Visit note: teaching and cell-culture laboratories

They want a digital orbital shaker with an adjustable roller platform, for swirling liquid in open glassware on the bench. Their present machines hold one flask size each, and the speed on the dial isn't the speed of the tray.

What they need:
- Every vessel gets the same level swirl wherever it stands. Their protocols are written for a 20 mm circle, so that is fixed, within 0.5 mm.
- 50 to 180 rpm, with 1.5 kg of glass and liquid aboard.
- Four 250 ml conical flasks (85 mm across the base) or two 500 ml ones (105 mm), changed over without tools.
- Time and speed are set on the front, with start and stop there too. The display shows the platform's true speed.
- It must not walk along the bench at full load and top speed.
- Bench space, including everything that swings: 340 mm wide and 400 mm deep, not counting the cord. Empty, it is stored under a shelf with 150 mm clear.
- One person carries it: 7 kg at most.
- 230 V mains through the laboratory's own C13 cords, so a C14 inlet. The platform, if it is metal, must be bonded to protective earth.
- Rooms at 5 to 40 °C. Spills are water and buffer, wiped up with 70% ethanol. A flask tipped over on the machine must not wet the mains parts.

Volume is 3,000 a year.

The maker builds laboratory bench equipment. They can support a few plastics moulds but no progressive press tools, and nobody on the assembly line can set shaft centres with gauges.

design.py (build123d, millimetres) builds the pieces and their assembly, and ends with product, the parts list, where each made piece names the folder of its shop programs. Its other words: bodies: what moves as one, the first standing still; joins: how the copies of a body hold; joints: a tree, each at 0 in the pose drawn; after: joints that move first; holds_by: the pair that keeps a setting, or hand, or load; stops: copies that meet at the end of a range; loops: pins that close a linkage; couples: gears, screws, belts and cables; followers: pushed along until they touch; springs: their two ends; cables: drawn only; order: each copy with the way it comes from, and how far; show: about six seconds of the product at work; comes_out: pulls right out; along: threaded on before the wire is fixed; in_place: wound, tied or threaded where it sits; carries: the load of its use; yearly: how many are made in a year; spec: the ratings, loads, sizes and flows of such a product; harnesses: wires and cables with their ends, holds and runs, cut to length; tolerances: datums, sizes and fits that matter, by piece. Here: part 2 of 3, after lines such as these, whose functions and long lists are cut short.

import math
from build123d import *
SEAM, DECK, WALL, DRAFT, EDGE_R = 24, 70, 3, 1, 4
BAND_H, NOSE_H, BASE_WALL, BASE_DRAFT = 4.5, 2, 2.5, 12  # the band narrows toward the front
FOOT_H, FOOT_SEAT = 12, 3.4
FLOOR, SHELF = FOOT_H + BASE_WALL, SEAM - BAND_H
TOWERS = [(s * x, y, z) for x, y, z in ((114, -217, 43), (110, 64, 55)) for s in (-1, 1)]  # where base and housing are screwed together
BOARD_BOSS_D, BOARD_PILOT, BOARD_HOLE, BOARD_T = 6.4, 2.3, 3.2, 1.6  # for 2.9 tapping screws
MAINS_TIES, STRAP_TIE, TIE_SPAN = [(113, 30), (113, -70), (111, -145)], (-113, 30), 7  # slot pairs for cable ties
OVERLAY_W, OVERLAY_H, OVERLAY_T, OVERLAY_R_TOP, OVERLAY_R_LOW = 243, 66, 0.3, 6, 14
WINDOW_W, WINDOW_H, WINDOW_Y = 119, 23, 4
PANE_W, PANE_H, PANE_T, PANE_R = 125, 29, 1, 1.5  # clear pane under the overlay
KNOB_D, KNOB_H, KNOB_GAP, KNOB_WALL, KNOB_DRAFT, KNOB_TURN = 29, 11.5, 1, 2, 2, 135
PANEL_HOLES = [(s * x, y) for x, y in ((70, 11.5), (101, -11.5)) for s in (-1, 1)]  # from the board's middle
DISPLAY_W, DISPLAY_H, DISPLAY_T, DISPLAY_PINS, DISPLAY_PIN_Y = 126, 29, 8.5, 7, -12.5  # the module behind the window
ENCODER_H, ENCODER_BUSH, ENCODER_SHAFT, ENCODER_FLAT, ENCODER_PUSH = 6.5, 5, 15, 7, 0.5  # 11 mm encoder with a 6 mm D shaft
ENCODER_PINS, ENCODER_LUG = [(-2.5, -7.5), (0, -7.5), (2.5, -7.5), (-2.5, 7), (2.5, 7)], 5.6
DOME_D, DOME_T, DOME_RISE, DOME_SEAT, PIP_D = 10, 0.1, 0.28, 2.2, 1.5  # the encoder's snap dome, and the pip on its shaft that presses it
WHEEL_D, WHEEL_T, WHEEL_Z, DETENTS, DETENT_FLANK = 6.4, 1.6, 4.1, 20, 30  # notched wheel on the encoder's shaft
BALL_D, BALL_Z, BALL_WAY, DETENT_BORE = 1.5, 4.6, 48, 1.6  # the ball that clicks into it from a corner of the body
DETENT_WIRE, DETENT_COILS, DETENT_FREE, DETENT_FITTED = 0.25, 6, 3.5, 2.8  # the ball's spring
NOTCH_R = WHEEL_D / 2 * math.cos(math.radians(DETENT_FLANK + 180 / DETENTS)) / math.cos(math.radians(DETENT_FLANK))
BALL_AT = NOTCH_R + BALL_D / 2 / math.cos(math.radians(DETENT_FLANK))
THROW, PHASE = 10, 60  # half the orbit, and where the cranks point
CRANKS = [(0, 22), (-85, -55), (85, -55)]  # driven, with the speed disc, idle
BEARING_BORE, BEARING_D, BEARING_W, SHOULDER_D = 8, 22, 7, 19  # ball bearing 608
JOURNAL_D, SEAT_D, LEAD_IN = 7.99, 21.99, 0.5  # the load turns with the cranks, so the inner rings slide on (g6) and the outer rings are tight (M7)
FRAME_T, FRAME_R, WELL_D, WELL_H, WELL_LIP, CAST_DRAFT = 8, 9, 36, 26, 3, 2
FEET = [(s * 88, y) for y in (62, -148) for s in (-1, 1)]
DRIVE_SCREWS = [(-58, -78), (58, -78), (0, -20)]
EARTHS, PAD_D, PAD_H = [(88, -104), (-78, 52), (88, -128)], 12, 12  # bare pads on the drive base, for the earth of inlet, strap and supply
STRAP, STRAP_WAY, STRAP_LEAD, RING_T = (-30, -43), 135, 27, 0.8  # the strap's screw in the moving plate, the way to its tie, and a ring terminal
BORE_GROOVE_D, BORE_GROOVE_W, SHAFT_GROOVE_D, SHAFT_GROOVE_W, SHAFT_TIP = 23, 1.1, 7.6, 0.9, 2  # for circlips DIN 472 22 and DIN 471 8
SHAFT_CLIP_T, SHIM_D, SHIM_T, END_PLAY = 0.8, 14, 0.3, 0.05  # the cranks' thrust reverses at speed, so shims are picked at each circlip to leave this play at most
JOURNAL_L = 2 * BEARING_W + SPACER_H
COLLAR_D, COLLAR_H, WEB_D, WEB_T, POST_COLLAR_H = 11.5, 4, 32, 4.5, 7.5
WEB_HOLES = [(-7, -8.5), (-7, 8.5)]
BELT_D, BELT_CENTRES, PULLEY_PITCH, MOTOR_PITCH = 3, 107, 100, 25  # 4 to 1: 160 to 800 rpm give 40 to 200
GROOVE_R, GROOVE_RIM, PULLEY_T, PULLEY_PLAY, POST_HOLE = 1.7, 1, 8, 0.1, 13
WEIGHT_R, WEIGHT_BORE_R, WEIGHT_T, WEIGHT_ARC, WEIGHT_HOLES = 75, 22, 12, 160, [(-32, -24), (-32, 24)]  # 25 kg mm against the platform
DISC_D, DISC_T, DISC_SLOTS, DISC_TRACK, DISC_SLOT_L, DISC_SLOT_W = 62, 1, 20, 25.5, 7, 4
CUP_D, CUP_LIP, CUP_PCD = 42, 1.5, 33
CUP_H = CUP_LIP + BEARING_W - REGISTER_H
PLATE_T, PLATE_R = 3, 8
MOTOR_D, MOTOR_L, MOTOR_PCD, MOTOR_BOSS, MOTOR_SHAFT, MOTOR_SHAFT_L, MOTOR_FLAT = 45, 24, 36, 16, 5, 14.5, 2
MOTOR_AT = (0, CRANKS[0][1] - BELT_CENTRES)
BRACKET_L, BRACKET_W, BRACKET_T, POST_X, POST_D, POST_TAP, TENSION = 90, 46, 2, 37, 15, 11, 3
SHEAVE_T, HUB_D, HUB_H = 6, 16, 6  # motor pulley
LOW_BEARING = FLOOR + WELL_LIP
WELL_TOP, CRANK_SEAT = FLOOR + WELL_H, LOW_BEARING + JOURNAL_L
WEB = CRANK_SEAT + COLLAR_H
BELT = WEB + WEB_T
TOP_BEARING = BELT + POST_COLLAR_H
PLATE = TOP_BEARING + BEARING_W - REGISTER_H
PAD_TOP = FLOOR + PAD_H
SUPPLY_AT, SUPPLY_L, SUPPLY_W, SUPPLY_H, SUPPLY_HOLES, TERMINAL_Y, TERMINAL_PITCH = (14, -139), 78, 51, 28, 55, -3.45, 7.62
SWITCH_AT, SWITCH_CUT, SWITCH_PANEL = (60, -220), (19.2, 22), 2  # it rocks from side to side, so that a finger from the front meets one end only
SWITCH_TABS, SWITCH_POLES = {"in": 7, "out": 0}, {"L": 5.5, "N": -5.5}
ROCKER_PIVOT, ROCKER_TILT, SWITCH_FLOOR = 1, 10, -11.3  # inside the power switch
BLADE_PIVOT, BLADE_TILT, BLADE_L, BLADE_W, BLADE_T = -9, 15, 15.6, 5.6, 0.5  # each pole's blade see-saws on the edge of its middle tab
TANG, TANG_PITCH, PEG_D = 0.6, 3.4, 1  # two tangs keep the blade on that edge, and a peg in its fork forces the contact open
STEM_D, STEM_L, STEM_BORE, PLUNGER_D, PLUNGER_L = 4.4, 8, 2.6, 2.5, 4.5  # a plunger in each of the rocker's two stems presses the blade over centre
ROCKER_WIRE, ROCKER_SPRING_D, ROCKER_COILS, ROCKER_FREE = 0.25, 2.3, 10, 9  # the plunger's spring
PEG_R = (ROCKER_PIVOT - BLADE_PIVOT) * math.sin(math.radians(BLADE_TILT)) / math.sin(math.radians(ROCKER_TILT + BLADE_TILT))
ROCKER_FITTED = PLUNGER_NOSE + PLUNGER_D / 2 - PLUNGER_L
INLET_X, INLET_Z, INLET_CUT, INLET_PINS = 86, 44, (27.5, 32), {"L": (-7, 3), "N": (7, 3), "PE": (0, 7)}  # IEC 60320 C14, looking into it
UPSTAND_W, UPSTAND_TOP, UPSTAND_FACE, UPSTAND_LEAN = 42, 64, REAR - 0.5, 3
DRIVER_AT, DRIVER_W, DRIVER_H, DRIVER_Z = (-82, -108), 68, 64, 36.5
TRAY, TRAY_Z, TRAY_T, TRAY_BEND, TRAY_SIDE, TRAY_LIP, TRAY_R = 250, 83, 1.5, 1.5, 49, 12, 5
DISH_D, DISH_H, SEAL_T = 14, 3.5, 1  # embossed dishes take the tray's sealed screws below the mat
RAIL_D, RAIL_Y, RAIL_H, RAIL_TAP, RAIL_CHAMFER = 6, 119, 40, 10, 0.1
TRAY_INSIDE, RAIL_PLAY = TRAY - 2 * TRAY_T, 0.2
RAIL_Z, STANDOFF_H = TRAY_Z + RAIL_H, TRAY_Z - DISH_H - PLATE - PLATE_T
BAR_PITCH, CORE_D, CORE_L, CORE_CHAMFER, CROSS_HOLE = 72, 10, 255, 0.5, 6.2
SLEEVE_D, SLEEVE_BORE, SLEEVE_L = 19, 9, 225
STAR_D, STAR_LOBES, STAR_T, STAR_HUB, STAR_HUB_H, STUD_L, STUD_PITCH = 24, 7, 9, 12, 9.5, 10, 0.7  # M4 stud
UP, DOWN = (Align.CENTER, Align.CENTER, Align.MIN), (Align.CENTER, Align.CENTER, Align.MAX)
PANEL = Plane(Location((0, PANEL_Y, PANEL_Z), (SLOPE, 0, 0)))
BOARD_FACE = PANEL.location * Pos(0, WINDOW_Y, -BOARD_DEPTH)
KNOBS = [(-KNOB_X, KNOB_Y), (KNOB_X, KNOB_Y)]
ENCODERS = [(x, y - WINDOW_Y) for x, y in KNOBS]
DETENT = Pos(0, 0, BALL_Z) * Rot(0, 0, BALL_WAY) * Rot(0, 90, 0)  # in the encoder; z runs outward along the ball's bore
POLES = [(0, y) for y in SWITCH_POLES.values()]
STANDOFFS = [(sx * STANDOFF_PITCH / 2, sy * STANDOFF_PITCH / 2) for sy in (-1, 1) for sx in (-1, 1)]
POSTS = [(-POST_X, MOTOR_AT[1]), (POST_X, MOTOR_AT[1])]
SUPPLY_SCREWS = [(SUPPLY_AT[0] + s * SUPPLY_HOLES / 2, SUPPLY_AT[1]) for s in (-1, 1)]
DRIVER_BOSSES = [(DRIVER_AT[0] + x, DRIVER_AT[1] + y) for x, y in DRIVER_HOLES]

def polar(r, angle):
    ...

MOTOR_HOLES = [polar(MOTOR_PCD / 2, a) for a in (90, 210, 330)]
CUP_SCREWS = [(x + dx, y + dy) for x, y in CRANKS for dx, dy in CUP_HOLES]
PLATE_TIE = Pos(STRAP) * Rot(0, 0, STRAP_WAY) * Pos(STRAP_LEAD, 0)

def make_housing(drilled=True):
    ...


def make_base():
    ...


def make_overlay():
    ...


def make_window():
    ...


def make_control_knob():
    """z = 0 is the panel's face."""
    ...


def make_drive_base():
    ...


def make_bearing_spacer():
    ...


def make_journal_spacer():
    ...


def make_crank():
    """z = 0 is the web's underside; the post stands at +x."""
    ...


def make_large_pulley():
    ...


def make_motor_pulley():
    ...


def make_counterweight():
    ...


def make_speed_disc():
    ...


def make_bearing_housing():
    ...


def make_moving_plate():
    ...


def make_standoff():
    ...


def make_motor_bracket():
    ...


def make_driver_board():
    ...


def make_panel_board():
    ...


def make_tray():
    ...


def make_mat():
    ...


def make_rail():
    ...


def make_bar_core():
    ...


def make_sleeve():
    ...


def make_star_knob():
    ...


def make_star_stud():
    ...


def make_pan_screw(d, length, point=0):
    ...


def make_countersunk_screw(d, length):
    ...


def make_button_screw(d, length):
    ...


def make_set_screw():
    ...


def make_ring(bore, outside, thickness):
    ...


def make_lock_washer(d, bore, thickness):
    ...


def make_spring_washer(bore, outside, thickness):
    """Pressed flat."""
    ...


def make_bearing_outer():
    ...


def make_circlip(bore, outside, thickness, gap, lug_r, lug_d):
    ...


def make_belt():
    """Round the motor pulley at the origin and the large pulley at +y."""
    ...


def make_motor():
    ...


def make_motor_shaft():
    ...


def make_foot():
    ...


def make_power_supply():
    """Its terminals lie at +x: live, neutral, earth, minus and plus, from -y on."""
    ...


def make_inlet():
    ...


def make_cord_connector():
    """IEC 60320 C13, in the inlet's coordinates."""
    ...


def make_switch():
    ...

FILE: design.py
def make_rocker():
    """About its pivot."""
    length, width = SWITCH_CUT
    with BuildPart() as rocker:
        with BuildSketch(Plane.XZ):
            Circle(length / 2 - 1.3)
            Polygon((0, 1.3), (-10, 3), (-10, -2), (10, -2), (10, 3), align=None, mode=Mode.INTERSECT)
        extrude(amount=width / 2 - 1, both=True)
        Cylinder(0.6, width - 0.9, rotation=(90, 0, 0))
        with Locations(*POLES):
            Cylinder(STEM_D / 2, STEM_L, align=DOWN)
            with Locations((0, 0, -PEG_R)):
                Cylinder(PEG_D / 2, BLADE_W / 2 + BLADE_T, rotation=(90, 0, 0), align=UP)
            Cylinder(STEM_BORE / 2, STEM_L, align=DOWN, mode=Mode.SUBTRACT)
    return rocker.part


def make_rocker_plunger():
    """z = 0 is the spring's seat."""
    with BuildPart() as plunger:
        Cylinder(PLUNGER_D / 2, PLUNGER_L - PLUNGER_D / 2, align=DOWN)
        with Locations((0, 0, PLUNGER_D / 2 - PLUNGER_L)):
            Sphere(PLUNGER_D / 2)
    return plunger.part


def make_contact_blade():
    """About the edge that it tips on."""
    fork = ROCKER_PIVOT - BLADE_PIVOT - PEG_R + PEG_D
    with BuildPart() as blade:
        Box(BLADE_L, BLADE_W, BLADE_T, align=UP)
        with BuildSketch(Plane.XZ.offset(BLADE_W / 2)):  # fork for the rocker's peg
            Rectangle(3 * PEG_D, fork, align=(Align.CENTER, Align.MIN))
            with Locations((0, fork)):
                SlotOverall(4 * PEG_D, PEG_D + 0.1, rotation=90, mode=Mode.SUBTRACT)
        extrude(amount=-BLADE_T)
        with GridLocations(0, TANG_PITCH, 1, 2):
            Box(TANG + 0.4, TANG + 0.1, BLADE_T, align=UP, mode=Mode.SUBTRACT)
    return blade.part


def make_encoder():
    """z = 0 is the board's face."""
    with BuildPart() as body:
        Box(12, 13.2, ENCODER_H, align=UP)
        Cylinder(3.5, ENCODER_H + ENCODER_BUSH, align=UP)
        with Locations((0, 0, 2)):
            with GridLocations(2 * ENCODER_LUG, 0, 2, 1):
                Box(0.6, 2.1, 5, align=DOWN)
            with Locations(*ENCODER_PINS):
                Box(0.8, 0.4, 5.5, align=DOWN)
                Box(0.8, 2, 0.4, align=DOWN)
        with Locations((0, 0, DOME_SEAT)):
            Cylinder(2.55, ENCODER_SHAFT, align=UP, mode=Mode.SUBTRACT)
            Cylinder(WHEEL_D / 2 + 0.1, WHEEL_Z + WHEEL_T - DOME_SEAT, align=UP, mode=Mode.SUBTRACT)  # the dome lifts the wheel against this room's ceiling
            Cylinder(DOME_D / 2 + 0.1, 2 * DOME_RISE, align=UP, mode=Mode.SUBTRACT)
            Cylinder(DOME_D / 2 - 0.3, ENCODER_PUSH - DOME_RISE, align=DOWN, mode=Mode.SUBTRACT)  # it snaps through onto the contact in this floor
        with Locations(DETENT):
            Cylinder(DETENT_BORE / 2, BALL_AT + BALL_D / 2 + DETENT_FITTED, align=UP, mode=Mode.SUBTRACT)
    return body.part


def make_encoder_shaft():
    with BuildPart() as shaft:
        with Locations((0, 0, ENCODER_H + ENCODER_SHAFT)):
            Cylinder(3, ENCODER_SHAFT - ENCODER_BUSH - ENCODER_PUSH - 0.05, align=DOWN)  # the dome meets its contact before this shoulder meets the bush
            Cylinder(2.5, ENCODER_H + ENCODER_SHAFT - WHEEL_Z, align=DOWN)
            chamfer(shaft.edges().sort_by(Axis.Z)[-1], 0.5)
            with Locations((0, 3)):
                Box(6, 3, ENCODER_FLAT, align=DOWN, mode=Mode.SUBTRACT)
        with BuildSketch(Plane.XY.offset(WHEEL_Z)):
            Polygon(*[polar(WHEEL_D / 2 if k % 2 else NOTCH_R, BALL_WAY - KNOB_TURN + k * 180 / DETENTS) for k in range(2 * DETENTS)], align=None)
        extrude(amount=WHEEL_T)
        with Locations((0, 0, WHEEL_Z)):
            Cylinder(PIP_D / 2, WHEEL_Z - DOME_SEAT - DOME_RISE - DOME_T, align=DOWN)
    return shaft.part


def make_snap_dome():
    radius = (DOME_D**2 / 4 + DOME_RISE**2) / (2 * DOME_RISE)
    with BuildPart() as dome:
        with BuildSketch(Plane.XZ):
            with BuildLine():
                under = RadiusArc((0, DOME_RISE), (DOME_D / 2, 0), radius)
                over = RadiusArc((0, DOME_RISE + DOME_T), (DOME_D / 2, DOME_T), radius)
                Line(under @ 0, over @ 0)
                Line(under @ 1, over @ 1)
            make_face()
        revolve(axis=Axis.Z)
    return dome.part


def make_detent_ball():
    with BuildPart() as ball:
        Sphere(BALL_D / 2)
    return ball.part


def make_display():
    with BuildPart() as display:
        Box(DISPLAY_W, DISPLAY_H, DISPLAY_T, align=UP)
        with Locations((0, DISPLAY_PIN_Y)), GridLocations(2.54, 0, DISPLAY_PINS, 1):
            Box(0.6, 0.6, 3, align=DOWN)
    return display.part


def make_display_segments():
    """Actual time and speed above, their set values below, and the two rings that show them running."""
    with BuildPart() as segments:
        with BuildSketch(Plane.XY.offset(DISPLAY_T)):
            for x, y, size in ((-41, 2.5, 1), (41, 2.5, 1), (-42, -8, 0.5), (42, -8, 0.5)):
                with Locations((x, y)), GridLocations(7.6 * size, 0, 4, 1):
                    with GridLocations(0, 4.6 * size, 1, 3):
                        Rectangle(3.2 * size, 0.9 * size)
                    with GridLocations(4.4 * size, 4.6 * size, 2, 2):
                        Rectangle(0.9 * size, 4 * size)
            with Locations((0, 2.5)), GridLocations(30, 0, 2, 1):
                Circle(3.5)
                Circle(2.8, mode=Mode.SUBTRACT)
        extrude(amount=0.1)
    return segments.part


# Places
OFFSET_X, OFFSET_Y = polar(THROW, PHASE)
ORBIT, FLIP = Pos(OFFSET_X, OFFSET_Y), Rot(180, 0, 0)
CRANK_PLACES = [Pos(x, y, WEB) * Rot(0, 0, PHASE) for x, y in CRANKS]
BEARING_PLACES = [Pos(x, y, z) for z in (LOW_BEARING, CRANK_SEAT - BEARING_W) for x, y in CRANKS] + [ORBIT * Pos(x, y, TOP_BEARING) for x, y in CRANKS]
MOTOR_PLACE, STRAP_PLACE = Pos(*MOTOR_AT, WELL_TOP), ORBIT * Pos(*STRAP, PLATE) * FLIP
EARTH_PLACES = [Pos(x, y, PAD_TOP) for x, y in EARTHS]
SWITCH_PLACE, INLET_PLACE = Pos(*SWITCH_AT, SEAM) * FLIP, Pos(INLET_X, UPSTAND_FACE, INLET_Z) * Rot(90, 180, 0)
ROCKER_PLACE = SWITCH_PLACE * Pos(0, 0, ROCKER_PIVOT) * Rot(0, -ROCKER_TILT, 0)  # off
STEM_PLACES = [ROCKER_PLACE * Pos(0, y) for y in SWITCH_POLES.values()]
BLADE_PLACES = [SWITCH_PLACE * Pos(0, y, BLADE_PIVOT) * Rot(0, BLADE_TILT, 0) for y in SWITCH_POLES.values()]
BALL_PLACES = [BOARD_FACE * Pos(x, y) * DETENT * Pos(0, 0, BALL_AT) for x, y in ENCODERS]
BAR_XS = [-BAR_PITCH, 0, BAR_PITCH]
STAR_PLACES = [ORBIT * Pos(s * TRAY / 2, y, RAIL_Z) * Rot(90, s * 90, 0) for y in (-RAIL_Y, RAIL_Y) for s in (-1, 1)]
STAR_PLACES += [ORBIT * Pos(x, s * (RAIL_Y + RAIL_D / 2 + STUD_L), RAIL_Z) * Rot(90, 90 + s * 90, 0) for x in BAR_XS for s in (-1, 1)]

if __name__ == "__main__":
    crank, cup, standoff, spacer, rail, core, sleeve = make_crank(), make_bearing_housing(), make_standoff(), make_bearing_spacer(), make_rail(), make_bar_core(), make_sleeve()
    knob, encoder, encoder_shaft, star, stud, foot = make_control_knob(), make_encoder(), make_encoder_shaft(), make_star_knob(), make_star_stud(), make_foot()
    inner, outer, washer, shim = make_ring(BEARING_BORE, 12.5, BEARING_W), make_bearing_outer(), make_ring(4.3, 9, 0.8), make_ring(BEARING_BORE + 0.1, SHIM_D, SHIM_T)
    bore_clip, shaft_clip = make_circlip(18.5, BORE_GROOVE_D, 1, 5, 9.3, 4), make_circlip(SHAFT_GROOVE_D, 10, SHAFT_CLIP_T, 1.8, 5.5, 3)
    m3x6, m4x10, m4x16, board_screw = make_pan_screw(3, 6), make_pan_screw(4, 10), make_pan_screw(4, 16), make_pan_screw(2.9, 9.5, point=True)
    spring_washer, earth_washer, strap_washer = make_spring_washer(4.1, 7.6, 0.9), make_lock_washer(4, 4.3, 0.5), make_lock_washer(3, 3.2, 0.4)
    assembly = Compound(children=[
        Pos() * make_base(),  # Base-1
        Pos() * make_housing(),  # Housing-1
        *[Pos(x, y, z - BASE_WALL) * FLIP * make_pan_screw(3.5, 13, point=True) for x, y, z in TOWERS],  # Housing screw
        *[Pos(x, y) * foot for x, y in FEET],  # Foot
        *[Pos(x, y, FOOT_H - FOOT_SEAT) * make_ring(4.3, 10.6, 1) for x, y in FEET],  # Foot washer
        *[Pos(x, y, FOOT_H - FOOT_SEAT) * FLIP * spring_washer for x, y in FEET],  # Foot spring washer
        *[Pos(x, y, FOOT_H - FOOT_SEAT - 0.9) * FLIP * m4x16 for x, y in FEET],  # Foot screw
        PANEL.location * Pos(0, 0, -OVERLAY_T) * make_overlay(),  # Overlay-1
        PANEL.location * Pos(0, WINDOW_Y, -OVERLAY_T - PANE_T) * make_window(),  # Window-1
        BOARD_FACE * Pos(0, 0, -BOARD_T) * make_panel_board(),  # Panel board-1
        *[BOARD_FACE * Pos(x, y, -BOARD_T) * FLIP * make_pan_screw(2.2, 9.5, point=True) for x, y in PANEL_HOLES],  # Panel screw
        BOARD_FACE * make_display(),  # Display-1
        BOARD_FACE * make_display_segments(),  # Display segments-1
        *[BOARD_FACE * Pos(x, y) * encoder for x, y in ENCODERS],  # Encoder
        *[BOARD_FACE * Pos(x, y) * Rot(0, 0, KNOB_TURN) * encoder_shaft for x, y in ENCODERS],  # Encoder shaft
        *[BOARD_FACE * Pos(x, y, DOME_SEAT) * make_snap_dome() for x, y in ENCODERS],  # Snap dome
        *[place * make_detent_ball() for place in BALL_PLACES],  # Detent ball
        *[place * Pos(0, 0, BALL_D / 2) * make_ring(BALL_D - 2 * DETENT_WIRE, BALL_D, DETENT_FITTED) for place in BALL_PLACES],  # Detent spring
        *[PANEL.location * Pos(x, y) * Rot(0, 0, KNOB_TURN) * knob for x, y in KNOBS],  # Control knob
        Pos(0, 0, FLOOR) * make_drive_base(),  # Drive base-1
        *[Pos(x, y, FOOT_H) * FLIP * make_ring(4.3, 12, 1) for x, y in DRIVE_SCREWS],  # Drive washer
        *[Pos(x, y, FOOT_H - 1) * FLIP * spring_washer for x, y in DRIVE_SCREWS],  # Drive spring washer
        *[Pos(x, y, FOOT_H - 1.9) * FLIP * make_pan_screw(4, 12) for x, y in DRIVE_SCREWS],  # Drive screw
        *[place * inner for place in BEARING_PLACES],  # Bearing inner ring
        *[place * outer for place in BEARING_PLACES],  # Bearing outer ring
        *[Pos(x, y, LOW_BEARING + BEARING_W) * spacer for x, y in CRANKS],  # Bearing spacer
        *[Pos(x, y, LOW_BEARING + BEARING_W) * make_journal_spacer() for x, y in CRANKS],  # Journal spacer
        *[Pos(x, y, CRANK_SEAT) * bore_clip for x, y in CRANKS],  # Bore circlip
        *[place * crank for place in CRANK_PLACES],  # Crank
        *[Pos(x, y, LOW_BEARING) * FLIP * shim for x, y in CRANKS],  # Journal shim
        *[Pos(x, y, LOW_BEARING - SHIM_T) * FLIP * shaft_clip for x, y in CRANKS],  # Journal circlip
        *[ORBIT * Pos(x, y, TOP_BEARING + BEARING_W) * shim for x, y in CRANKS],  # Post shim
        *[ORBIT * Pos(x, y, TOP_BEARING + BEARING_W + SHIM_T) * shaft_clip for x, y in CRANKS],  # Post circlip
        CRANK_PLACES[0] * make_large_pulley(),  # Large pulley-1
        *[CRANK_PLACES[0] * Pos(x, y, PULLEY_T) * make_countersunk_screw(3, 8) for x, y in WEB_HOLES],  # Pulley screw
        CRANK_PLACES[0] * Pos(0, 0, -WEIGHT_T) * make_counterweight(),  # Counterweight-1
        *[CRANK_PLACES[0] * Pos(x, y, PULLEY_T) * m4x16 for x, y in WEIGHT_HOLES],  # Weight screw
        CRANK_PLACES[1] * Pos(0, 0, WEB_T) * make_speed_disc(),  # Speed disc-1
        *[CRANK_PLACES[1] * Pos(x, y, WEB_T + DISC_T) * make_pan_screw(3, 5) for x, y in WEB_HOLES],  # Disc screw
        MOTOR_PLACE * make_motor(),  # Motor-1
        MOTOR_PLACE * make_motor_shaft(),  # Motor shaft-1
        MOTOR_PLACE * make_motor_bracket(),  # Motor bracket-1
        *[MOTOR_PLACE * Pos(x, y, BRACKET_T) * m3x6 for x, y in MOTOR_HOLES],  # Motor screw
        *[Pos(x, y, WELL_TOP + BRACKET_T) * washer for x, y in POSTS],  # Bracket washer
        *[Pos(x, y, WELL_TOP + BRACKET_T + 0.8) * m4x10 for x, y in POSTS],  # Bracket screw
        Pos(*MOTOR_AT, BELT - SHEAVE_T / 2) * make_motor_pulley(),  # Motor pulley-1
        Pos(*MOTOR_AT, BELT + (SHEAVE_T + HUB_H) / 2) * Pos(MOTOR_FLAT + 5, 0) * Rot(0, 90, 0) * make_set_screw(),  # Set screw-1
        Pos(*MOTOR_AT, BELT) * make_belt(),  # Belt-1
        *[ORBIT * Pos(x, y, TOP_BEARING - CUP_LIP) * cup for x, y in CRANKS],  # Bearing housing
        ORBIT * Pos(0, 0, PLATE) * make_moving_plate(),  # Moving plate-1
        *[ORBIT * Pos(x, y, PLATE + PLATE_T) * m4x10 for x, y in CUP_SCREWS],  # Plate screw
        *[ORBIT * Pos(x, y, PLATE + PLATE_T) * standoff for x, y in STANDOFFS],  # Standoff
        *[ORBIT * Pos(x, y, PLATE) * FLIP * m4x10 for x, y in STANDOFFS],  # Standoff screw
        Pos(*SUPPLY_AT, FLOOR) * make_power_supply(),  # Power supply-1
        *[Pos(x, y, FOOT_H) * FLIP * make_ring(3.2, 9, 0.8) for x, y in SUPPLY_SCREWS],  # Supply washer
        *[Pos(x, y, FOOT_H - 0.8) * FLIP * make_spring_washer(3.1, 6.2, 0.8) for x, y in SUPPLY_SCREWS],  # Supply spring washer
        *[Pos(x, y, FOOT_H - 1.6) * FLIP * m3x6 for x, y in SUPPLY_SCREWS],  # Supply screw
        Pos(*DRIVER_AT, DRIVER_Z) * make_driver_board(),  # Driver board-1
        *[Pos(x, y, DRIVER_Z + BOARD_T) * board_screw for x, y in DRIVER_BOSSES],  # Driver screw
        *[place * Pos(0, 0, z) * earth_washer for z in (0, 0.5 + RING_T) for place in EARTH_PLACES],  # Earth lock washer
        *[place * Pos(0, 0, 1 + RING_T) * m4x10 for place in EARTH_PLACES],  # Earth screw
        *[STRAP_PLACE * Pos(0, 0, z) * strap_washer for z in (0, 0.4 + RING_T)],  # Strap lock washer
        STRAP_PLACE * Pos(0, 0, 0.8 + RING_T) * m3x6,  # Strap screw-1
        SWITCH_PLACE * make_switch(),  # Power switch-1
        ROCKER_PLACE * make_rocker(),  # Rocker-1
        *[place * FLIP * make_ring(ROCKER_SPRING_D - 2 * ROCKER_WIRE, ROCKER_SPRING_D, ROCKER_FITTED) for place in STEM_PLACES],  # Rocker spring
        *[place * Pos(0, 0, -ROCKER_FITTED) * make_rocker_plunger() for place in STEM_PLACES],  # Rocker plunger
        *[place * make_contact_blade() for place in BLADE_PLACES],  # Contact blade
        INLET_PLACE * make_inlet(),  # Mains inlet-1
        INLET_PLACE * make_cord_connector(),  # Cord connector-1
        ORBIT * Pos(0, 0, TRAY_Z) * make_tray(),  # Tray-1
        *[ORBIT * Pos(x, y, TRAY_Z + TRAY_T - DISH_H) * make_ring(4.1, 7.2, SEAL_T) for x, y in STANDOFFS],  # Tray seal
        *[ORBIT * Pos(x, y, TRAY_Z + TRAY_T - DISH_H + SEAL_T) * make_button_screw(4, 10) for x, y in STANDOFFS],  # Tray screw
        ORBIT * Pos(0, 0, TRAY_Z + TRAY_T) * make_mat(),  # Mat-1
        *[ORBIT * Pos(0, y, RAIL_Z) * Rot(0, 90, 0) * rail for y in (-RAIL_Y, RAIL_Y)],  # Rail
        *[ORBIT * Pos(x, 0, RAIL_Z) * Rot(90, 0, 0) * core for x in BAR_XS],  # Bar core
        *[ORBIT * Pos(x, 0, RAIL_Z) * Rot(90, 0, 0) * sleeve for x in BAR_XS],  # Sleeve
        *[place * star for place in STAR_PLACES],  # Star knob
        *[place * stud for place in STAR_PLACES],  # Star knob stud
    ])


def made(folder, material, finish, **more):
    return {"folder": folder, "material": material, "finish": finish, **more}


def bought(name, material, finish, grams, **more):
    return {"bought": name, "material": material, "finish": finish, "grams": grams, **more}


def thread(d, pitch, start, end, male=False):
    return {"male": male, "d": d, "pitch": pitch, "from": start, "to": end}


def spring_rating(wire, outside, coils, free):
    return f"{SHEAR_MODULUS * wire**4 / (8 * coils * (outside - wire)**3):.2f} N/mm, free length {free}"


def copies(piece, *numbers):
    return [f"{piece}-{n}" for n in numbers]


def every(piece, count):
    return copies(piece, *range(1, count + 1))


def star_knob(n):
    return [f"Star knob-{n}", f"Star knob stud-{n}"]


def bearings(*numbers):
    return copies("Bearing inner ring", *numbers) + copies("Bearing outer ring", *numbers)


def crank_body(n):
    return [f"Crank-{n}", f"Journal spacer-{n}", f"Journal shim-{n}", f"Journal circlip-{n}", f"Post shim-{n}", f"Post circlip-{n}", *copies("Bearing inner ring", n, n + 3, n + 6)]


def spot(place, *point):
    return list((place * Pos(*point)).position)


def way(place):
    return list(Plane(place).z_dir)


def put(names, side, travel, **more):
    return {"put": [names] if isinstance(names, str) else names, "from": side, "travel": travel, **more}


def terminals(*nets):
    """Fork terminals on the power supply."""
    pins = {net: [SUPPLY_AT[0] + SUPPLY_L / 2 - 7, SUPPLY_AT[1] + TERMINAL_Y + TERMINAL_PITCH * (["L", "N", "PE", "GND", "+24V"].index(net) - 2), FLOOR + 15] for net in nets}
    return {"on": "Power supply-1", "by": "fork M3", "at": [sum(v) / len(nets) for v in zip(*pins.values())], "out": [1, 0, 0], "row": ABOVE, "pins": pins}


def tabs(row, out):
    """Live and neutral, hooked through the eyes of a row of the power switch's tabs, soldered and sleeved."""
    pins = {net: spot(SWITCH_PLACE, SWITCH_TABS[row], y, -18) for net, y in SWITCH_POLES.items()}
    return {"on": "Power switch-1", "by": "solder", "at": spot(SWITCH_PLACE, SWITCH_TABS[row], 0, -18), "out": out, "pins": pins}


def earth(n, angle, **more):
    """A ring terminal on a screw of its own, between two serrated washers, of which the lower bites the bare pad."""
    return {"on": f"Earth screw-{n}", "by": "ring M4", "at": spot(EARTH_PLACES[n - 1], 0, 0, 0.5), "out": [*polar(1, angle), 0], "row": ABOVE, **more}


def earthing(n):
    return [put(f"Earth lock washer-{n}", ABOVE, 10), put(f"Earth lock washer-{n + len(EARTHS)}", ABOVE, 10), put(f"Earth screw-{n}", ABOVE, 15)]


def floor_tie(at, over, **more):
    return {"tie": "Base-1", "at": [*at, FLOOR + over], "along": [0, -1, 0], **more}


USUAL = "usual for such products"


def act(name, joint, grip, at, by, curve, source=USUAL, hold="Base-1"):
    return {"act": name, "joint": joint, "from": curve[0][0], "to": curve[-1][0], "grip": grip, "at": at, "hold": hold, "by": by, "curve": curve, "source": source}


def twist(name, n, by, curve, hold):
    return act(name, f"clamp {n}", f"Star knob-{n}", spot(STAR_PLACES[n - 1], 0, 0, STAR_HUB_H + STAR_T / 2), by, curve, hold=hold)


def carry(name, mate, grip, at, by, curve, source="worked"):
    return {"act": name, "mate": mate, "grip": grip, "at": at, "by": by, "curve": curve, "source": source}


def upright(name, on, moves, x, y):
    return {"name": name, "type": "hinge", "on": on, "moves": moves, "at": [x, y, BELT], "axis": ABOVE}


ABOVE, BELOW, PANEL_OUT, PANEL_IN = [0, 0, 1], [0, 0, -1], list(PANEL.z_dir), list(-PANEL.z_dir)
DIALS = {"time": 1, "speed": 2}
SEAT_BAND = [-0.011, 0.01]  # 22 M7, about the seat's drawn size
RACK_DROP = RAIL_H - TRAY_LIP - CORE_D / 2  # until the bars lie on the lips
TO_WALL, TO_NEIGHBOUR = TRAY_INSIDE / 2 - SLEEVE_D / 2 - BAR_PITCH, BAR_PITCH - STAR_D + 0.2
BAR_RANGES = {n: (-TO_WALL - (n - 1) * TO_NEIGHBOUR, TO_WALL + (3 - n) * TO_NEIGHBOUR) for n in (1, 2, 3)}  # with the other bars pushed to the walls
OFF_THREAD = [STUD_L + 0.5] * 4 + [CORE_L / 2 - RAIL_Y - RAIL_D / 2 + 0.5] * 6
STAR, FOOT = "star knob 24, M4x10 stud", "screw-on rubber foot 20 x 12 with washer, for M4"
MOTOR, DISPLAY = "flat brushless DC motor 45 x 24, 24 V 15 W, 1500 rpm, Hall sensors", "segment LCD module with white backlight, 126 x 29, 5 V 0.2 W"
SHEAR_MODULUS = 79000  # spring wire
ENCODER = "11 mm rotary encoder with push switch, 20 detents, D shaft 6 x 15, 5 V; snap dome 5 N; detent 10 N mm, its spring " + spring_rating(DETENT_WIRE, BALL_D, DETENT_COILS, DETENT_FREE)
SWITCH = "snap-in rocker switch 21 x 24, 2-pole, 250 V 6 A, 3 N; plunger springs " + spring_rating(ROCKER_WIRE, ROCKER_SPRING_D, ROCKER_COILS, ROCKER_FREE)
ENCODER_PARTS = [copy for piece in ("Encoder", "Encoder shaft", "Snap dome", "Detent ball", "Detent spring") for copy in every(piece, 2)]
SWITCH_PARTS = ["Power switch-1", "Rocker-1", *every("Rocker spring", 2), *every("Rocker plunger", 2), *every("Contact blade", 2)]
LOCKED = [("Pulley screw", 2, "Crank-1"), ("Weight screw", 2, "Counterweight-1"), ("Disc screw", 2, "Crank-2"), ("Set screw", 1, "Motor pulley-1"), ("Motor screw", 3, "Motor-1"),
          ("Bracket screw", 2, "Drive base-1")]  # screws through the ABS base go in dry, on spring washers
LIVE, NEUTRAL, PROTECTIVE = "0.75 mm2 brown", "0.75 mm2 blue", "0.75 mm2 green-yellow"
MOTOR_WIRES = {"U": "yellow", "V": "green", "W": "blue", "GND": "black", "+5V": "red", "HALL1": "white", "HALL2": "grey", "HALL3": "violet"}
PANEL_WIRES = {"+5V": "red", "GND": "black", "KEYS": "white", "SHOW": "yellow"}
CORD_LOOP = [[99, 215, 22], [138, 272, 4], [152, 330, 4], [136, 400, 4], [105, 426, 4], [60, 390, 4], [48, 340, 4], [60, 292, 4], [100, 274, 8], [145, 288, 11], [195, 304, 4], [232, 294, 4]]
BAR_GRIP, BAR_MIDDLE, FLASK = [["Star knob stud-9", "Rail-1"], ["Star knob stud-9", "Bar core-3"]], spot(ORBIT, BAR_PITCH, 0, RAIL_Z), "flask 250 ml"

product = {
    "name": "Digital orbital shaker with adjustable roller platform",
    "yearly": 3000,
    "pieces": {
        "Housing": made("housing", "ABS V0", "white plastic"),
        "Base": made("base", "ABS V0", "#4c555e plastic"),
        "Overlay": made("overlay", "PC", "#454a55 plastic"),
        "Window": made("window", "PC", "clear"),
        "Control knob": made("control_knob", "ABS", "white plastic"),
        "Panel board": made("panel_board", "FR4", "green"),
        "Driver board": made("driver_board", "FR4", "green"),
        "Drive base": made("drive_base", "cast iron", "dark grey paint"),
        "Bearing spacer": made("bearing_spacer", "aluminium 6061-T6", "aluminium"),
        "Journal spacer": made("journal_spacer", "aluminium 6061-T6", "aluminium"),
        "Crank": made("crank", "free-cutting steel 11SMnPb30", "blackened steel"),
        "Large pulley": made("large_pulley", "aluminium 6061-T6", "aluminium"),
        "Motor pulley": made("motor_pulley", "aluminium 6061-T6", "aluminium"),

        "Counterweight": made("counterweight", "mild steel S235", "zinc steel"),
        "Speed disc": made("speed_disc", "steel DC01", "zinc steel"),
        "Motor bracket": made("motor_bracket", "steel DC01", "zinc steel"),
        "Bearing housing": made("bearing_housing", "aluminium 6061-T6", "aluminium"),
        "Moving plate": made("moving_plate", "mild steel S235", "zinc steel"),
        "Standoff": made("standoff", "aluminium 6061-T6", "aluminium"),
        "Tray": made("tray", "stainless steel 304", "stainless steel"),
        "Mat": made("mat", "rubber NBR", "black rubber"),
        "Rail": made("rail", "stainless steel 304", "stainless steel"),
        "Bar core": made("bar_core", "aluminium 6061-T6", "black anodised"),  # the stud threads are cut after anodising, for the earth bond
        "Sleeve": made("sleeve", "foam", "#2e2e30 foam"),
        "Star knob": bought(STAR, "PA6", "black plastic", 5),
        "Star knob stud": bought(STAR, "zinc steel", "zinc steel", 2, threads=[thread(4, STUD_PITCH, [0, 0, 0], [0, 0, -STUD_L], male=True)]),
        "Display": bought(DISPLAY, "glass", "#28355e, lit", 40),
        "Display segments": bought(DISPLAY, "glass", "white, lit", 0.1),
        "Encoder": bought(ENCODER, "zinc steel", "zinc steel", 4.5),
        "Encoder shaft": bought(ENCODER, "aluminium", "aluminium", 1.2),
        "Snap dome": bought(ENCODER, "stainless spring steel 301", "stainless steel", 0.06, flexible=True),
        "Detent ball": bought(ENCODER, "hardened steel", "steel", 0.014),  # runs in grease
        "Detent spring": bought(ENCODER, "spring steel", "steel", 0.012),
        "Motor": bought(MOTOR, "steel", "zinc steel", 130, threads=[thread(3, 0.5, [x, y, 0], [x, y, -5]) for x, y in MOTOR_HOLES]),
        "Motor shaft": bought(MOTOR, "steel", "steel", 6),
        "Belt": bought("endless round belt 3 x 400, 85 Shore A", "rubber PU", "green", 3.4),
        "Power supply": bought("enclosed power supply 24 V 25 W, 1.1 A, 78 x 51 x 28", "aluminium", "aluminium", 170, threads=[thread(3, 0.5, [s * SUPPLY_HOLES / 2, 0, 0], [s * SUPPLY_HOLES / 2, 0, 2]) for s in (-1, 1)]),
        "Power switch": bought(SWITCH, "PA66", "black plastic", 4.5),
        "Rocker": bought(SWITCH, "PA66", "black plastic", 1.5),
        "Rocker spring": bought(SWITCH, "spring steel", "steel", 0.03),
        "Rocker plunger": bought(SWITCH, "PA66", "white plastic", 0.023),
        "Contact blade": bought(SWITCH, "brass C260", "silver", 0.42),
        "Mains inlet": bought("IEC appliance inlet C14, 10 A, with fuse, snap-in, 3 mm panel, fitted with a T 1 A 250 V fuse 5 x 20", "PA6", "black plastic", 17),
        "Cord connector": bought("C13 connector, moulded on a mains cord 3 x 0.75 mm2", "PVC", "black plastic", 25),
        "Foot": bought(FOOT, "rubber", "black rubber", 3.3),
        "Foot washer": bought(FOOT, "zinc steel", "zinc steel", 0.6),
        "Earth lock washer": bought("serrated lock washer DIN 6798 A 4.3", "spring steel", "zinc steel", 0.13),
        "Strap lock washer": bought("serrated lock washer DIN 6798 A 3.2", "spring steel", "zinc steel", 0.06),
        "Drive washer": bought("large or penny washer ISO7093 M4, 12 x 1, zinc steel", "mild steel", "zinc steel", 0.77),
        "Supply washer": bought("large or penny washer ISO7093 M3, 9 x 0.8, zinc steel", "mild steel", "zinc steel", 0.35),
        "Supply spring washer": bought("spring lock washer M3, DIN 127 B, 3.1 x 6.2 x 0.8", "spring steel", "zinc steel", 0.11),
        **{name: bought("spring lock washer M4, DIN 127 B, 4.1 x 7.6 x 0.9", "spring steel", "zinc steel", 0.18) for name in ("Foot spring washer", "Drive spring washer")},
        "Tray seal": bought("bonded seal M4, 4.1 x 7.2 x 1, stainless ring with a nitrile lip", "stainless steel 316", "stainless steel", 0.15),
        "Tray screw": {"bought": "ISO7380 M4x10", "material": "stainless steel 304", "finish": "stainless steel"},
        "Bore circlip": bought("bore circlip DIN 472 22 x 1, groove 23 x 1.1", "spring steel", "blackened steel", 1, flexible=True),
        **{name: bought("shaft circlip DIN 471 8 x 0.8, groove 7.6 x 0.9", "spring steel", "blackened steel", 0.24, flexible=True) for name in ("Journal circlip", "Post circlip")},
        **{name: bought("shim ring 8 x 14 x 0.3, steel, DIN 988", "steel strip, cold rolled", "steel", 0.24) for name in ("Journal shim", "Post shim")},  # made up at assembly from rings of 0.1, 0.15, 0.2, 0.3 and 0.5
        **{name: {"bought": size} for size, names in {
            "BEARING 608": ("Bearing inner ring", "Bearing outer ring"),
            "ISO7045 M3x5": ("Disc screw",),
            "ISO7045 M3x6": ("Motor screw", "Supply screw", "Strap screw"),
            "ISO7045 M4x10": ("Bracket screw", "Plate screw", "Standoff screw", "Earth screw"),
            "ISO7045 M4x12": ("Drive screw",),
            "ISO7045 M4x16": ("Weight screw", "Foot screw"),
            "ISO10642 M3x8": ("Pulley screw",),
            "ISO4026 M3x5": ("Set screw",),
            "ISO7089 M4": ("Bracket washer",),
            "TAPPING 2.2x9.5": ("Panel screw",),
            "TAPPING 2.9x9.5": ("Driver screw",),
            "TAPPING 3.5x13": ("Housing screw",),
        }.items() for name in names},
    },
    "bodies": {
        "frame": ["Base-1"],
        "rotor": ["Motor shaft-1", "Motor pulley-1", "Set screw-1"],
        "driven crank": [*crank_body(1), "Large pulley-1", "Counterweight-1", *every("Pulley screw", 2), *every("Weight screw", 2)],
        "left crank": [*crank_body(2), "Speed disc-1", *every("Disc screw", 2)],
        "right crank": crank_body(3),
        "platform": ["Moving plate-1", "Tray-1", "Mat-1", *every("Bearing housing", 3), *copies("Bearing outer ring", 7, 8, 9), *every("Plate screw", 9), *every("Standoff", 4), *every("Standoff screw", 4), *every("Tray screw", 4),
                     *every("Tray seal", 4), *every("Strap lock washer", 2), "Strap screw-1"],
        "rails": every("Rail", 2),
        **{f"bar {n}": [f"Bar core-{n}", f"Sleeve-{n}"] for n in (1, 2, 3)},
        **{f"star {n}": star_knob(n) for n in range(1, 11)},
        **{f"{name} knob": [f"Encoder shaft-{n}", f"Control knob-{n}"] for name, n in DIALS.items()},
        **{f"{name} ball": [f"Detent ball-{n}"] for name, n in DIALS.items()},
        "rocker": ["Rocker-1", *every("Rocker spring", 2)],
        **{f"plunger {n}": [f"Rocker plunger-{n}"] for n in (1, 2)},
        **{f"blade {n}": [f"Contact blade-{n}"] for n in (1, 2)},
    },
    "joins": [
        ["Overlay-1", "Housing-1", "glue"],
        ["Window-1", "Overlay-1", "glue"],
        ["Display-1", "Panel board-1", "solder"],
        ["Display-1", "Panel board-1", "glue"],  # double-sided tape under its whole back takes the load off the pins
        ["Power switch-1", "Base-1", "snap"],
        ["Mains inlet-1", "Base-1", "snap"],
        ["Cord connector-1", "Mains inlet-1", "press"],  # its contact springs grip the pins, and a hand pulls it out
        ["Mat-1", "Tray-1", "rests"],
        *[[f"Encoder-{n}", "Panel board-1", "solder"] for n in (1, 2)],
        *[[f"Control knob-{n}", f"Encoder shaft-{n}", "press"] for n in (1, 2)],
        *[[f"Sleeve-{n}", f"Bar core-{n}", "press"] for n in (1, 2, 3)],
        *[[f"Bearing outer ring-{n}", "Drive base-1", "press"] for n in range(1, 7)],
        *[[f"Bearing outer ring-{n + 6}", f"Bearing housing-{n}", "press"] for n in (1, 2, 3)],
        *[[f"Bore circlip-{n}", "Drive base-1", "snap"] for n in (1, 2, 3)],
        *[[f"{clip} circlip-{n}", f"Crank-{n}", "snap"] for n in (1, 2, 3) for clip in ("Journal", "Post")],
        *[[screw, thread_in, "glue"] for name, count, thread_in in LOCKED for screw in every(name, count)],
        *[[f"Plate screw-{3 * n - k}", f"Bearing housing-{n}", "glue"] for n in (1, 2, 3) for k in (0, 1, 2)],
        *[[f"{screw} screw-{n}", f"Standoff-{n}", "glue"] for n in (1, 2, 3, 4) for screw in ("Standoff", "Tray")],
    ],
    "joints": [
        upright("motor", "frame", "rotor", *MOTOR_AT),
        upright("crank", "frame", "driven crank", *CRANKS[0]),
        upright("left idler", "frame", "left crank", *CRANKS[1]),
        upright("right idler", "frame", "right crank", *CRANKS[2]),
        upright("post", "driven crank", "platform", CRANKS[0][0] + OFFSET_X, CRANKS[0][1] + OFFSET_Y),
        {"name": "rail height", "type": "slide", "on": "platform", "moves": "rails", "at": spot(ORBIT, 0, 0, RAIL_Z), "axis": ABOVE, "range": [-RACK_DROP, 0],
         "after": {f"clamp {n}": 360 for n in (1, 2, 3, 4)}, "holds_by": ["Star knob-1", "Tray-1"]},
        *[{"name": f"bar {n} slide", "type": "slide", "on": "rails", "moves": f"bar {n}", "at": spot(ORBIT, x, 0, RAIL_Z), "axis": [1, 0, 0], "range": BAR_RANGES[n],
           "after": {**{f"clamp {k}": 360 for k in range(5, 11)}, **{f"bar {m} slide": BAR_RANGES[m][m > n] for m in BAR_RANGES if m != n}},
           "holds_by": [f"Star knob stud-{2 * n + 3}", "Rail-1"]} for n, x in enumerate(BAR_XS, 1)],
        *[{"name": f"clamp {n}", "type": "screw", "on": "rails" if n < 5 else f"bar {(n - 3) // 2}", "moves": f"star {n}", "at": spot(place, 0, 0, 0), "axis": way(place),
           "pitch": STUD_PITCH, "range": [0, 360 * OFF_THREAD[n - 1] / STUD_PITCH], "comes_out": True} for n, place in enumerate(STAR_PLACES, 1)],
        *[{"name": name, "type": "turn-slide", "on": "frame", "moves": f"{name} knob", "at": spot(PANEL.location, *KNOBS[n - 1], 0), "axis": PANEL_IN,
           "range": {"slide": [0, ENCODER_PUSH]}, "holds_by": [f"Encoder shaft-{n}", f"Detent ball-{n}"]} for name, n in DIALS.items()],
        *[{"name": f"{name} detent", "type": "slide", "on": "frame", "moves": f"{name} ball", "at": spot(place, 0, 0, 0), "axis": way(place), "range": [0, 0.3]} for name, place in zip(DIALS, BALL_PLACES)],
        {"name": "power", "type": "hinge", "on": "frame", "moves": "rocker", "at": spot(ROCKER_PLACE, 0, 0, 0), "axis": [0, -1, 0], "range": [0, 2 * ROCKER_TILT], "holds_by": ["Rocker plunger-1", "Contact blade-1"]},
        *[{"name": f"plunger {n}", "type": "slide", "on": "rocker", "moves": f"plunger {n}", "at": spot(place, 0, 0, -ROCKER_FITTED), "axis": way(place), "range": [0, 0.6]} for n, place in enumerate(STEM_PLACES, 1)],
        *[{"name": f"contact {n}", "type": "hinge", "on": "frame", "moves": f"blade {n}", "at": spot(place, 0, 0, 0), "axis": [0, 1, 0], "range": [0, 2 * BLADE_TILT]} for n, place in enumerate(BLADE_PLACES, 1)],
    ],
    "loops": [
        *[{"between": ["platform", body], "at": spot(ORBIT, *at, TOP_BEARING), "axis": ABOVE} for body, at in zip(("left crank", "right crank"), CRANKS[1:])],
        *[{"between": [f"blade {n}", "rocker"], "type": "slot", "at": spot(place, 0, (BLADE_T - BLADE_W) / 2, -PEG_R), "axis": [0, 1, 0], "along": way(BLADE_PLACES[n - 1])} for n, place in enumerate(STEM_PLACES, 1)],
    ],
    "followers": [
        *[{"joint": f"{name} detent", "between": [f"Detent ball-{n}", f"Encoder shaft-{n}"], "toward": -1} for name, n in DIALS.items()],
        *[{"joint": f"plunger {n}", "between": [f"Rocker plunger-{n}", f"Contact blade-{n}"], "toward": -1} for n in (1, 2)],
    ],
    "springs": [
        *[{"copy": f"Detent spring-{n}", "from": [f"{name} ball", spot(BALL_PLACES[n - 1], 0, 0, BALL_D / 2)], "to": ["frame", spot(BALL_PLACES[n - 1], 0, 0, BALL_D / 2 + DETENT_FITTED)]} for name, n in DIALS.items()],
        *[{"copy": f"Rocker spring-{n}", "from": ["rocker", spot(place, 0, 0, 0)], "to": [f"plunger {n}", spot(place, 0, 0, -ROCKER_FITTED)]} for n, place in enumerate(STEM_PLACES, 1)],
    ],
    "couples": [{"follows": "crank", "drive": "motor", "between": ["Large pulley-1", "Motor pulley-1"], "belt": "Belt-1"}],
    "stops": [
        {"joint": "rail height", "at": 0, "between": ["Star knob stud-1", "Tray-1"]},
        {"joint": "rail height", "at": -RACK_DROP, "between": ["Bar core-2", "Tray-1"]},
        {"joint": "bar 1 slide", "at": -TO_WALL, "between": ["Sleeve-1", "Tray-1"]},
        {"joint": "bar 3 slide", "at": TO_WALL, "between": ["Sleeve-3", "Tray-1"]},
        *[{"joint": f"bar {a} slide", "at": BAR_RANGES[a][b > a], "between": copies("Star knob", 2 * a + 3, 2 * b + 3)} for a, b in ((1, 2), (2, 1), (2, 3), (3, 2))],
    ],
    "order": [
        {"put": ["Base-1"]},
        put(SWITCH_PARTS, BELOW, 35),
        {"group": "drive", "steps": [
            {"put": ["Drive base-1"]},
            put(bearings(1, 2, 3), ABOVE, 30),
            put(every("Bearing spacer", 3), ABOVE, 25),
            put(every("Journal spacer", 3), ABOVE, 25),  # on a guide pin, which the crank pushes out
            put(bearings(4, 5, 6), ABOVE, 15),
            put(every("Bore circlip", 3), ABOVE, 10),
            put(every("Crank", 3), ABOVE, 30),
            put(every("Journal shim", 3), BELOW, 10),
            put(every("Journal circlip", 3), BELOW, 10),
            {"group": "weighted pulley", "steps": [{"put": ["Counterweight-1"]}, put("Large pulley-1", ABOVE, 10), put(every("Weight screw", 2), ABOVE, 20)]},
            put("@weighted pulley", ABOVE, 40),
            put(every("Pulley screw", 2), ABOVE, 20),
            put("Speed disc-1", ABOVE, 20),
            put(every("Disc screw", 2), ABOVE, 20),
            {"group": "motor", "steps": [{"put": ["Motor-1", "Motor shaft-1"]}, put("Motor bracket-1", ABOVE, 20), put(every("Motor screw", 3), ABOVE, 20), put("Motor pulley-1", ABOVE, 20), put("Set screw-1", [1, 0, 0], 15)]},
            put("@motor", ABOVE, 50),
            put(every("Bracket washer", 2), ABOVE, 10),
            put(every("Bracket screw", 2), ABOVE, 20),
            {"put": ["Belt-1"], "in_place": "wound"},  # an endless belt, stretched over both pulleys
            {"group": "carrier", "steps": [  # it slides onto the three posts as one, and lifts off again for a new belt
                {"put": ["Moving plate-1"]},
                *[step for n in (1, 2, 3) for step in (
                    {"group": f"top bearing {n}", "steps": [{"put": [f"Bearing housing-{n}"]}, put(bearings(n + 6), ABOVE, 15)]},
                    put(f"@top bearing {n}", BELOW, 10))],
                put(every("Plate screw", 9), ABOVE, 15),
                put(every("Standoff", 4), ABOVE, 10),
                put(every("Standoff screw", 4), BELOW, 15),
                *[put(name, BELOW, 10) for name in (*every("Strap lock washer", 2), "Strap screw-1")],
            ]},
            put("@carrier", ABOVE, 20),
            put(every("Post shim", 3), ABOVE, 10),
            put(every("Post circlip", 3), ABOVE, 10),
            *earthing(2),
        ]},
        put("@drive", ABOVE, 70),
        put(every("Drive washer", 3), BELOW, 10),
        put(every("Drive spring washer", 3), BELOW, 10),
        put(every("Drive screw", 3), BELOW, 15),
        put(every("Foot", 4) + every("Foot washer", 4), BELOW, 10),
        put(every("Foot spring washer", 4), BELOW, 15),
        put(every("Foot screw", 4), BELOW, 30),
        put("Power supply-1", ABOVE, 70),
        put(every("Supply washer", 2), BELOW, 10),
        put(every("Supply spring washer", 2), BELOW, 10),
        put(every("Supply screw", 2), BELOW, 15),
        {"put": ["Driver board-1"], "path": [[0, 0, 0.8], [0, -12, 0], [0, 0, 50]]},
        put(every("Driver screw", 4), ABOVE, 15),
        put("Mains inlet-1", [0, 1, 0], 40),
        *earthing(3),
        *earthing(1),
        {"group": "top", "steps": [
            {"put": ["Housing-1"]},
            {"group": "panel", "steps": [{"put": ["Panel board-1"]}, put(ENCODER_PARTS, PANEL_OUT, 10), put(["Display-1", "Display segments-1"], PANEL_OUT, 10)]},
            put("@panel", PANEL_IN, 60),
            put(every("Panel screw", 4), PANEL_IN, 40),
            put("Window-1", PANEL_OUT, 10),
            put("Overlay-1", PANEL_OUT, 15),
            put(every("Control knob", 2), PANEL_OUT, 15),
        ]},
        put("@top", ABOVE, 70),
        put(every("Housing screw", 4), BELOW, 60),
        put("Tray-1", ABOVE, 20),
        put(every("Tray seal", 4), ABOVE, 10),
        put(every("Tray screw", 4), ABOVE, 15),
        put("Mat-1", ABOVE, 55),
        {"group": "rack", "steps": [
            {"put": every("Bar core", 3)},
            put(every("Sleeve", 3), [0, -1, 0], 250),
            put(every("Rail", 2), [1, 0, 0], 260),
            *[put([name for n in (5 + k, 7 + k, 9 + k) for name in star_knob(n)], way(STAR_PLACES[4 + k]), 12) for k in (0, 1)],
        ]},
        put("@rack", ABOVE, 30),
        *[put(star_knob(n) + star_knob(n + 2), way(STAR_PLACES[n - 1]), 12) for n in (1, 2)],
        put("Cord connector-1", [0, 1, 0], 20),
    ],
    "show": [
        {"move": {"clamp 9": 360, "clamp 10": 360}, "seconds": 0.5},
        {"move": {"bar 3 slide": 30}, "seconds": 0.6},
        {"move": {"clamp 9": 0, "clamp 10": 0, "power": 20}, "seconds": 0.5},
        {"light": True, "move": {"time.turn": 120, "speed.turn": 240}, "seconds": 0.8},
        {"move": {"speed.slide": ENCODER_PUSH}, "seconds": 0.2},
        {"move": {"speed.slide": 0}, "seconds": 0.2},
        {"move": {"motor": 4 * 360 * PULLEY_PITCH / MOTOR_PITCH}, "seconds": 4, "steady": True},
    ],
    "carries": [{"on": ["Mat-1"], "newtons": 20}],
    "tolerances": {
        "Drive base": {"features": [{"at": [x + SEAT_D / 2, y, WELL_LIP + JOURNAL_L / 2], "size": SEAT_BAND} for x, y in CRANKS]},
        "Bearing housing": {"features": [{"at": [SEAT_D / 2, 0, CUP_H / 2], "size": SEAT_BAND}]},
    },
    "harnesses": [
        {"name": "Mains", "after": "Earth screw-1",
         "ends": {"inlet": {"on": "Mains inlet-1", "by": "spade 6.3", "at": spot(INLET_PLACE, 0, 4, -28), "out": [0, -1, 0],
                            "pins": {net: spot(INLET_PLACE, *pin, -28) for net, pin in INLET_PINS.items()}},
                  "earth": earth(1, 45), "switch": tabs("in", [1, 0, 0])},
         "holds": {f"tie {n}": floor_tie(at, 3.4) for n, at in enumerate(MAINS_TIES, 1)},
         "runs": [{"via": ["inlet", 60, [100, 49, 38], "tie 1", 103, "tie 2", 78, "tie 3", 107, [102, -204, 30], "switch"], "cover": "sleeve"},
                  ["tie 2", 38, [104, -89, 26], "earth"]],
         "wires": [["L", "inlet.L", "switch.L", LIVE, 0.3], ["N", "inlet.N", "switch.N", NEUTRAL, 0.3], ["PE", "inlet.PE", "earth.1", PROTECTIVE]]},
        {"name": "Switched mains", "after": "Earth screw-1", "ends": {"switch": tabs("out", [-1, 0, 0]), "supply": terminals("L", "N")},
         "runs": [{"via": ["switch", 113, [38, -214, 38], [50, -204, 33], [72, -164, 31], "supply"], "cover": "sleeve"}],
         "wires": [["L switched", "switch.L", "supply.L", LIVE, 0.3], ["N switched", "switch.N", "supply.N", NEUTRAL, 0.3]]},
        {"name": "Supply earth", "after": "Earth screw-3", "ends": {"base": earth(3, 215), "supply": terminals("PE")},
         "runs": [["base", 25, "supply"]], "wires": [["PE", "base.1", "supply.PE", PROTECTIVE]]},
        {"name": "Earth strap", "after": "Strap screw-1",  # bonds the tray past the bearings; it is tied at both ends, and only the wide loop between follows the orbit
         "ends": {"plate": {"on": "Strap screw-1", "by": "ring M3", "at": spot(STRAP_PLACE, 0, 0, 0.4), "out": [*polar(1, STRAP_WAY), 0], "row": BELOW},
                  "base": earth(2, 180, after="Earth screw-2")},
         "holds": {"plate tie": {"tie": "Moving plate-1", "at": spot(ORBIT * PLATE_TIE, 0, 0, PLATE - 1.7), "along": [*polar(1, STRAP_WAY), 0]},
                   "floor tie": floor_tie(STRAP_TIE, 1.8, after="Drive screw-1")},
         "runs": [{"via": ["plate", 17, "plate tie", 140, [-70, 8, 56], [-92, 4, 50], [-108, -8, 34], [-113, 8, 19], "floor tie", 45, [-108, 49, 25], "base"], "cover": "sleeve"}],
         "wires": [["PE", "plate.1", "base.1", "0.75 mm2 flex silicone green-yellow"]]},
        {"name": "24 V lead", "after": "Earth screw-1", "ends": {"supply": terminals("GND", "+24V"), "driver": {"board": "Driver board-1", "ref": "J1"}},
         "holds": {"tape": {"by": "tape", "on": "Power supply-1", "at": [SUPPLY_AT[0] - 10, SUPPLY_AT[1] + 17, FLOOR + SUPPLY_H + 1.6], "along": [-1, 0, 0]}},
         "runs": [["supply", 90, [68, -127, 39], [52, -122, 47], "tape", 85, [-35, -126, 54], [-54, -131, 65], "driver"]],
         "wires": [["+24V", "supply.+24V", "driver.1", "AWG20 red", 1.1], ["GND", "supply.GND", "driver.2", "AWG20 black", 1.1]]},
        {"name": "Motor lead", "after": "Earth screw-1",
         "ends": {"motor": {"on": "Motor-1", "by": "lead", "at": spot(MOTOR_PLACE, *polar(MOTOR_D / 2, 215), -MOTOR_L / 2), "out": [*polar(1, 215), 0], "row": ABOVE, "pitch": 1.2},
                  "driver": {"board": "Driver board-1", "ref": "J2"}},
         "runs": [["motor", 90, [-34, -110, 30], [-38, -117, 44], [-42, -114, 58], [-54, -111, 62], "driver"]],
         "wires": [[net, f"motor.{n}", f"driver.{n}", f"AWG26 {colour}", 0.7 if n < 4 else 0.02] for n, (net, colour) in enumerate(MOTOR_WIRES.items(), 1)]},
        {"name": "Panel lead", "after": "Earth screw-1", "ends": {"driver": {"board": "Driver board-1", "ref": "J3"}, "panel": {"board": "Panel board-1", "ref": "J1"}},
         "runs": [["driver", 146, [-99, -143, 52], [-96, -192, 40], [-80, -196, 28], [-60, -186, 30], "panel"]],
         "wires": [[net, f"driver.{n}", f"panel.{n}", f"AWG26 {colour}", 0.1] for n, (net, colour) in enumerate(PANEL_WIRES.items(), 1)]},
        {"name": "Mains cord",
         "ends": {"inlet": {"on": "Mains inlet-1", "drawn": "Cord connector-1", "by": "C13", "at": spot(INLET_PLACE, 0, 5, 48.5), "out": [0, 1, 0]},
                  "wall": {"by": "open", "at": [250, 240, 4], "out": [0, 1, 0]}},
         "runs": [["inlet", 720, *CORD_LOOP, "wall"]],
         "cables": [{"kind": "3x0.75 black mains cord", "d": 6.5, "from": "inlet", "to": "wall", "amps": 0.3}]},
    ],
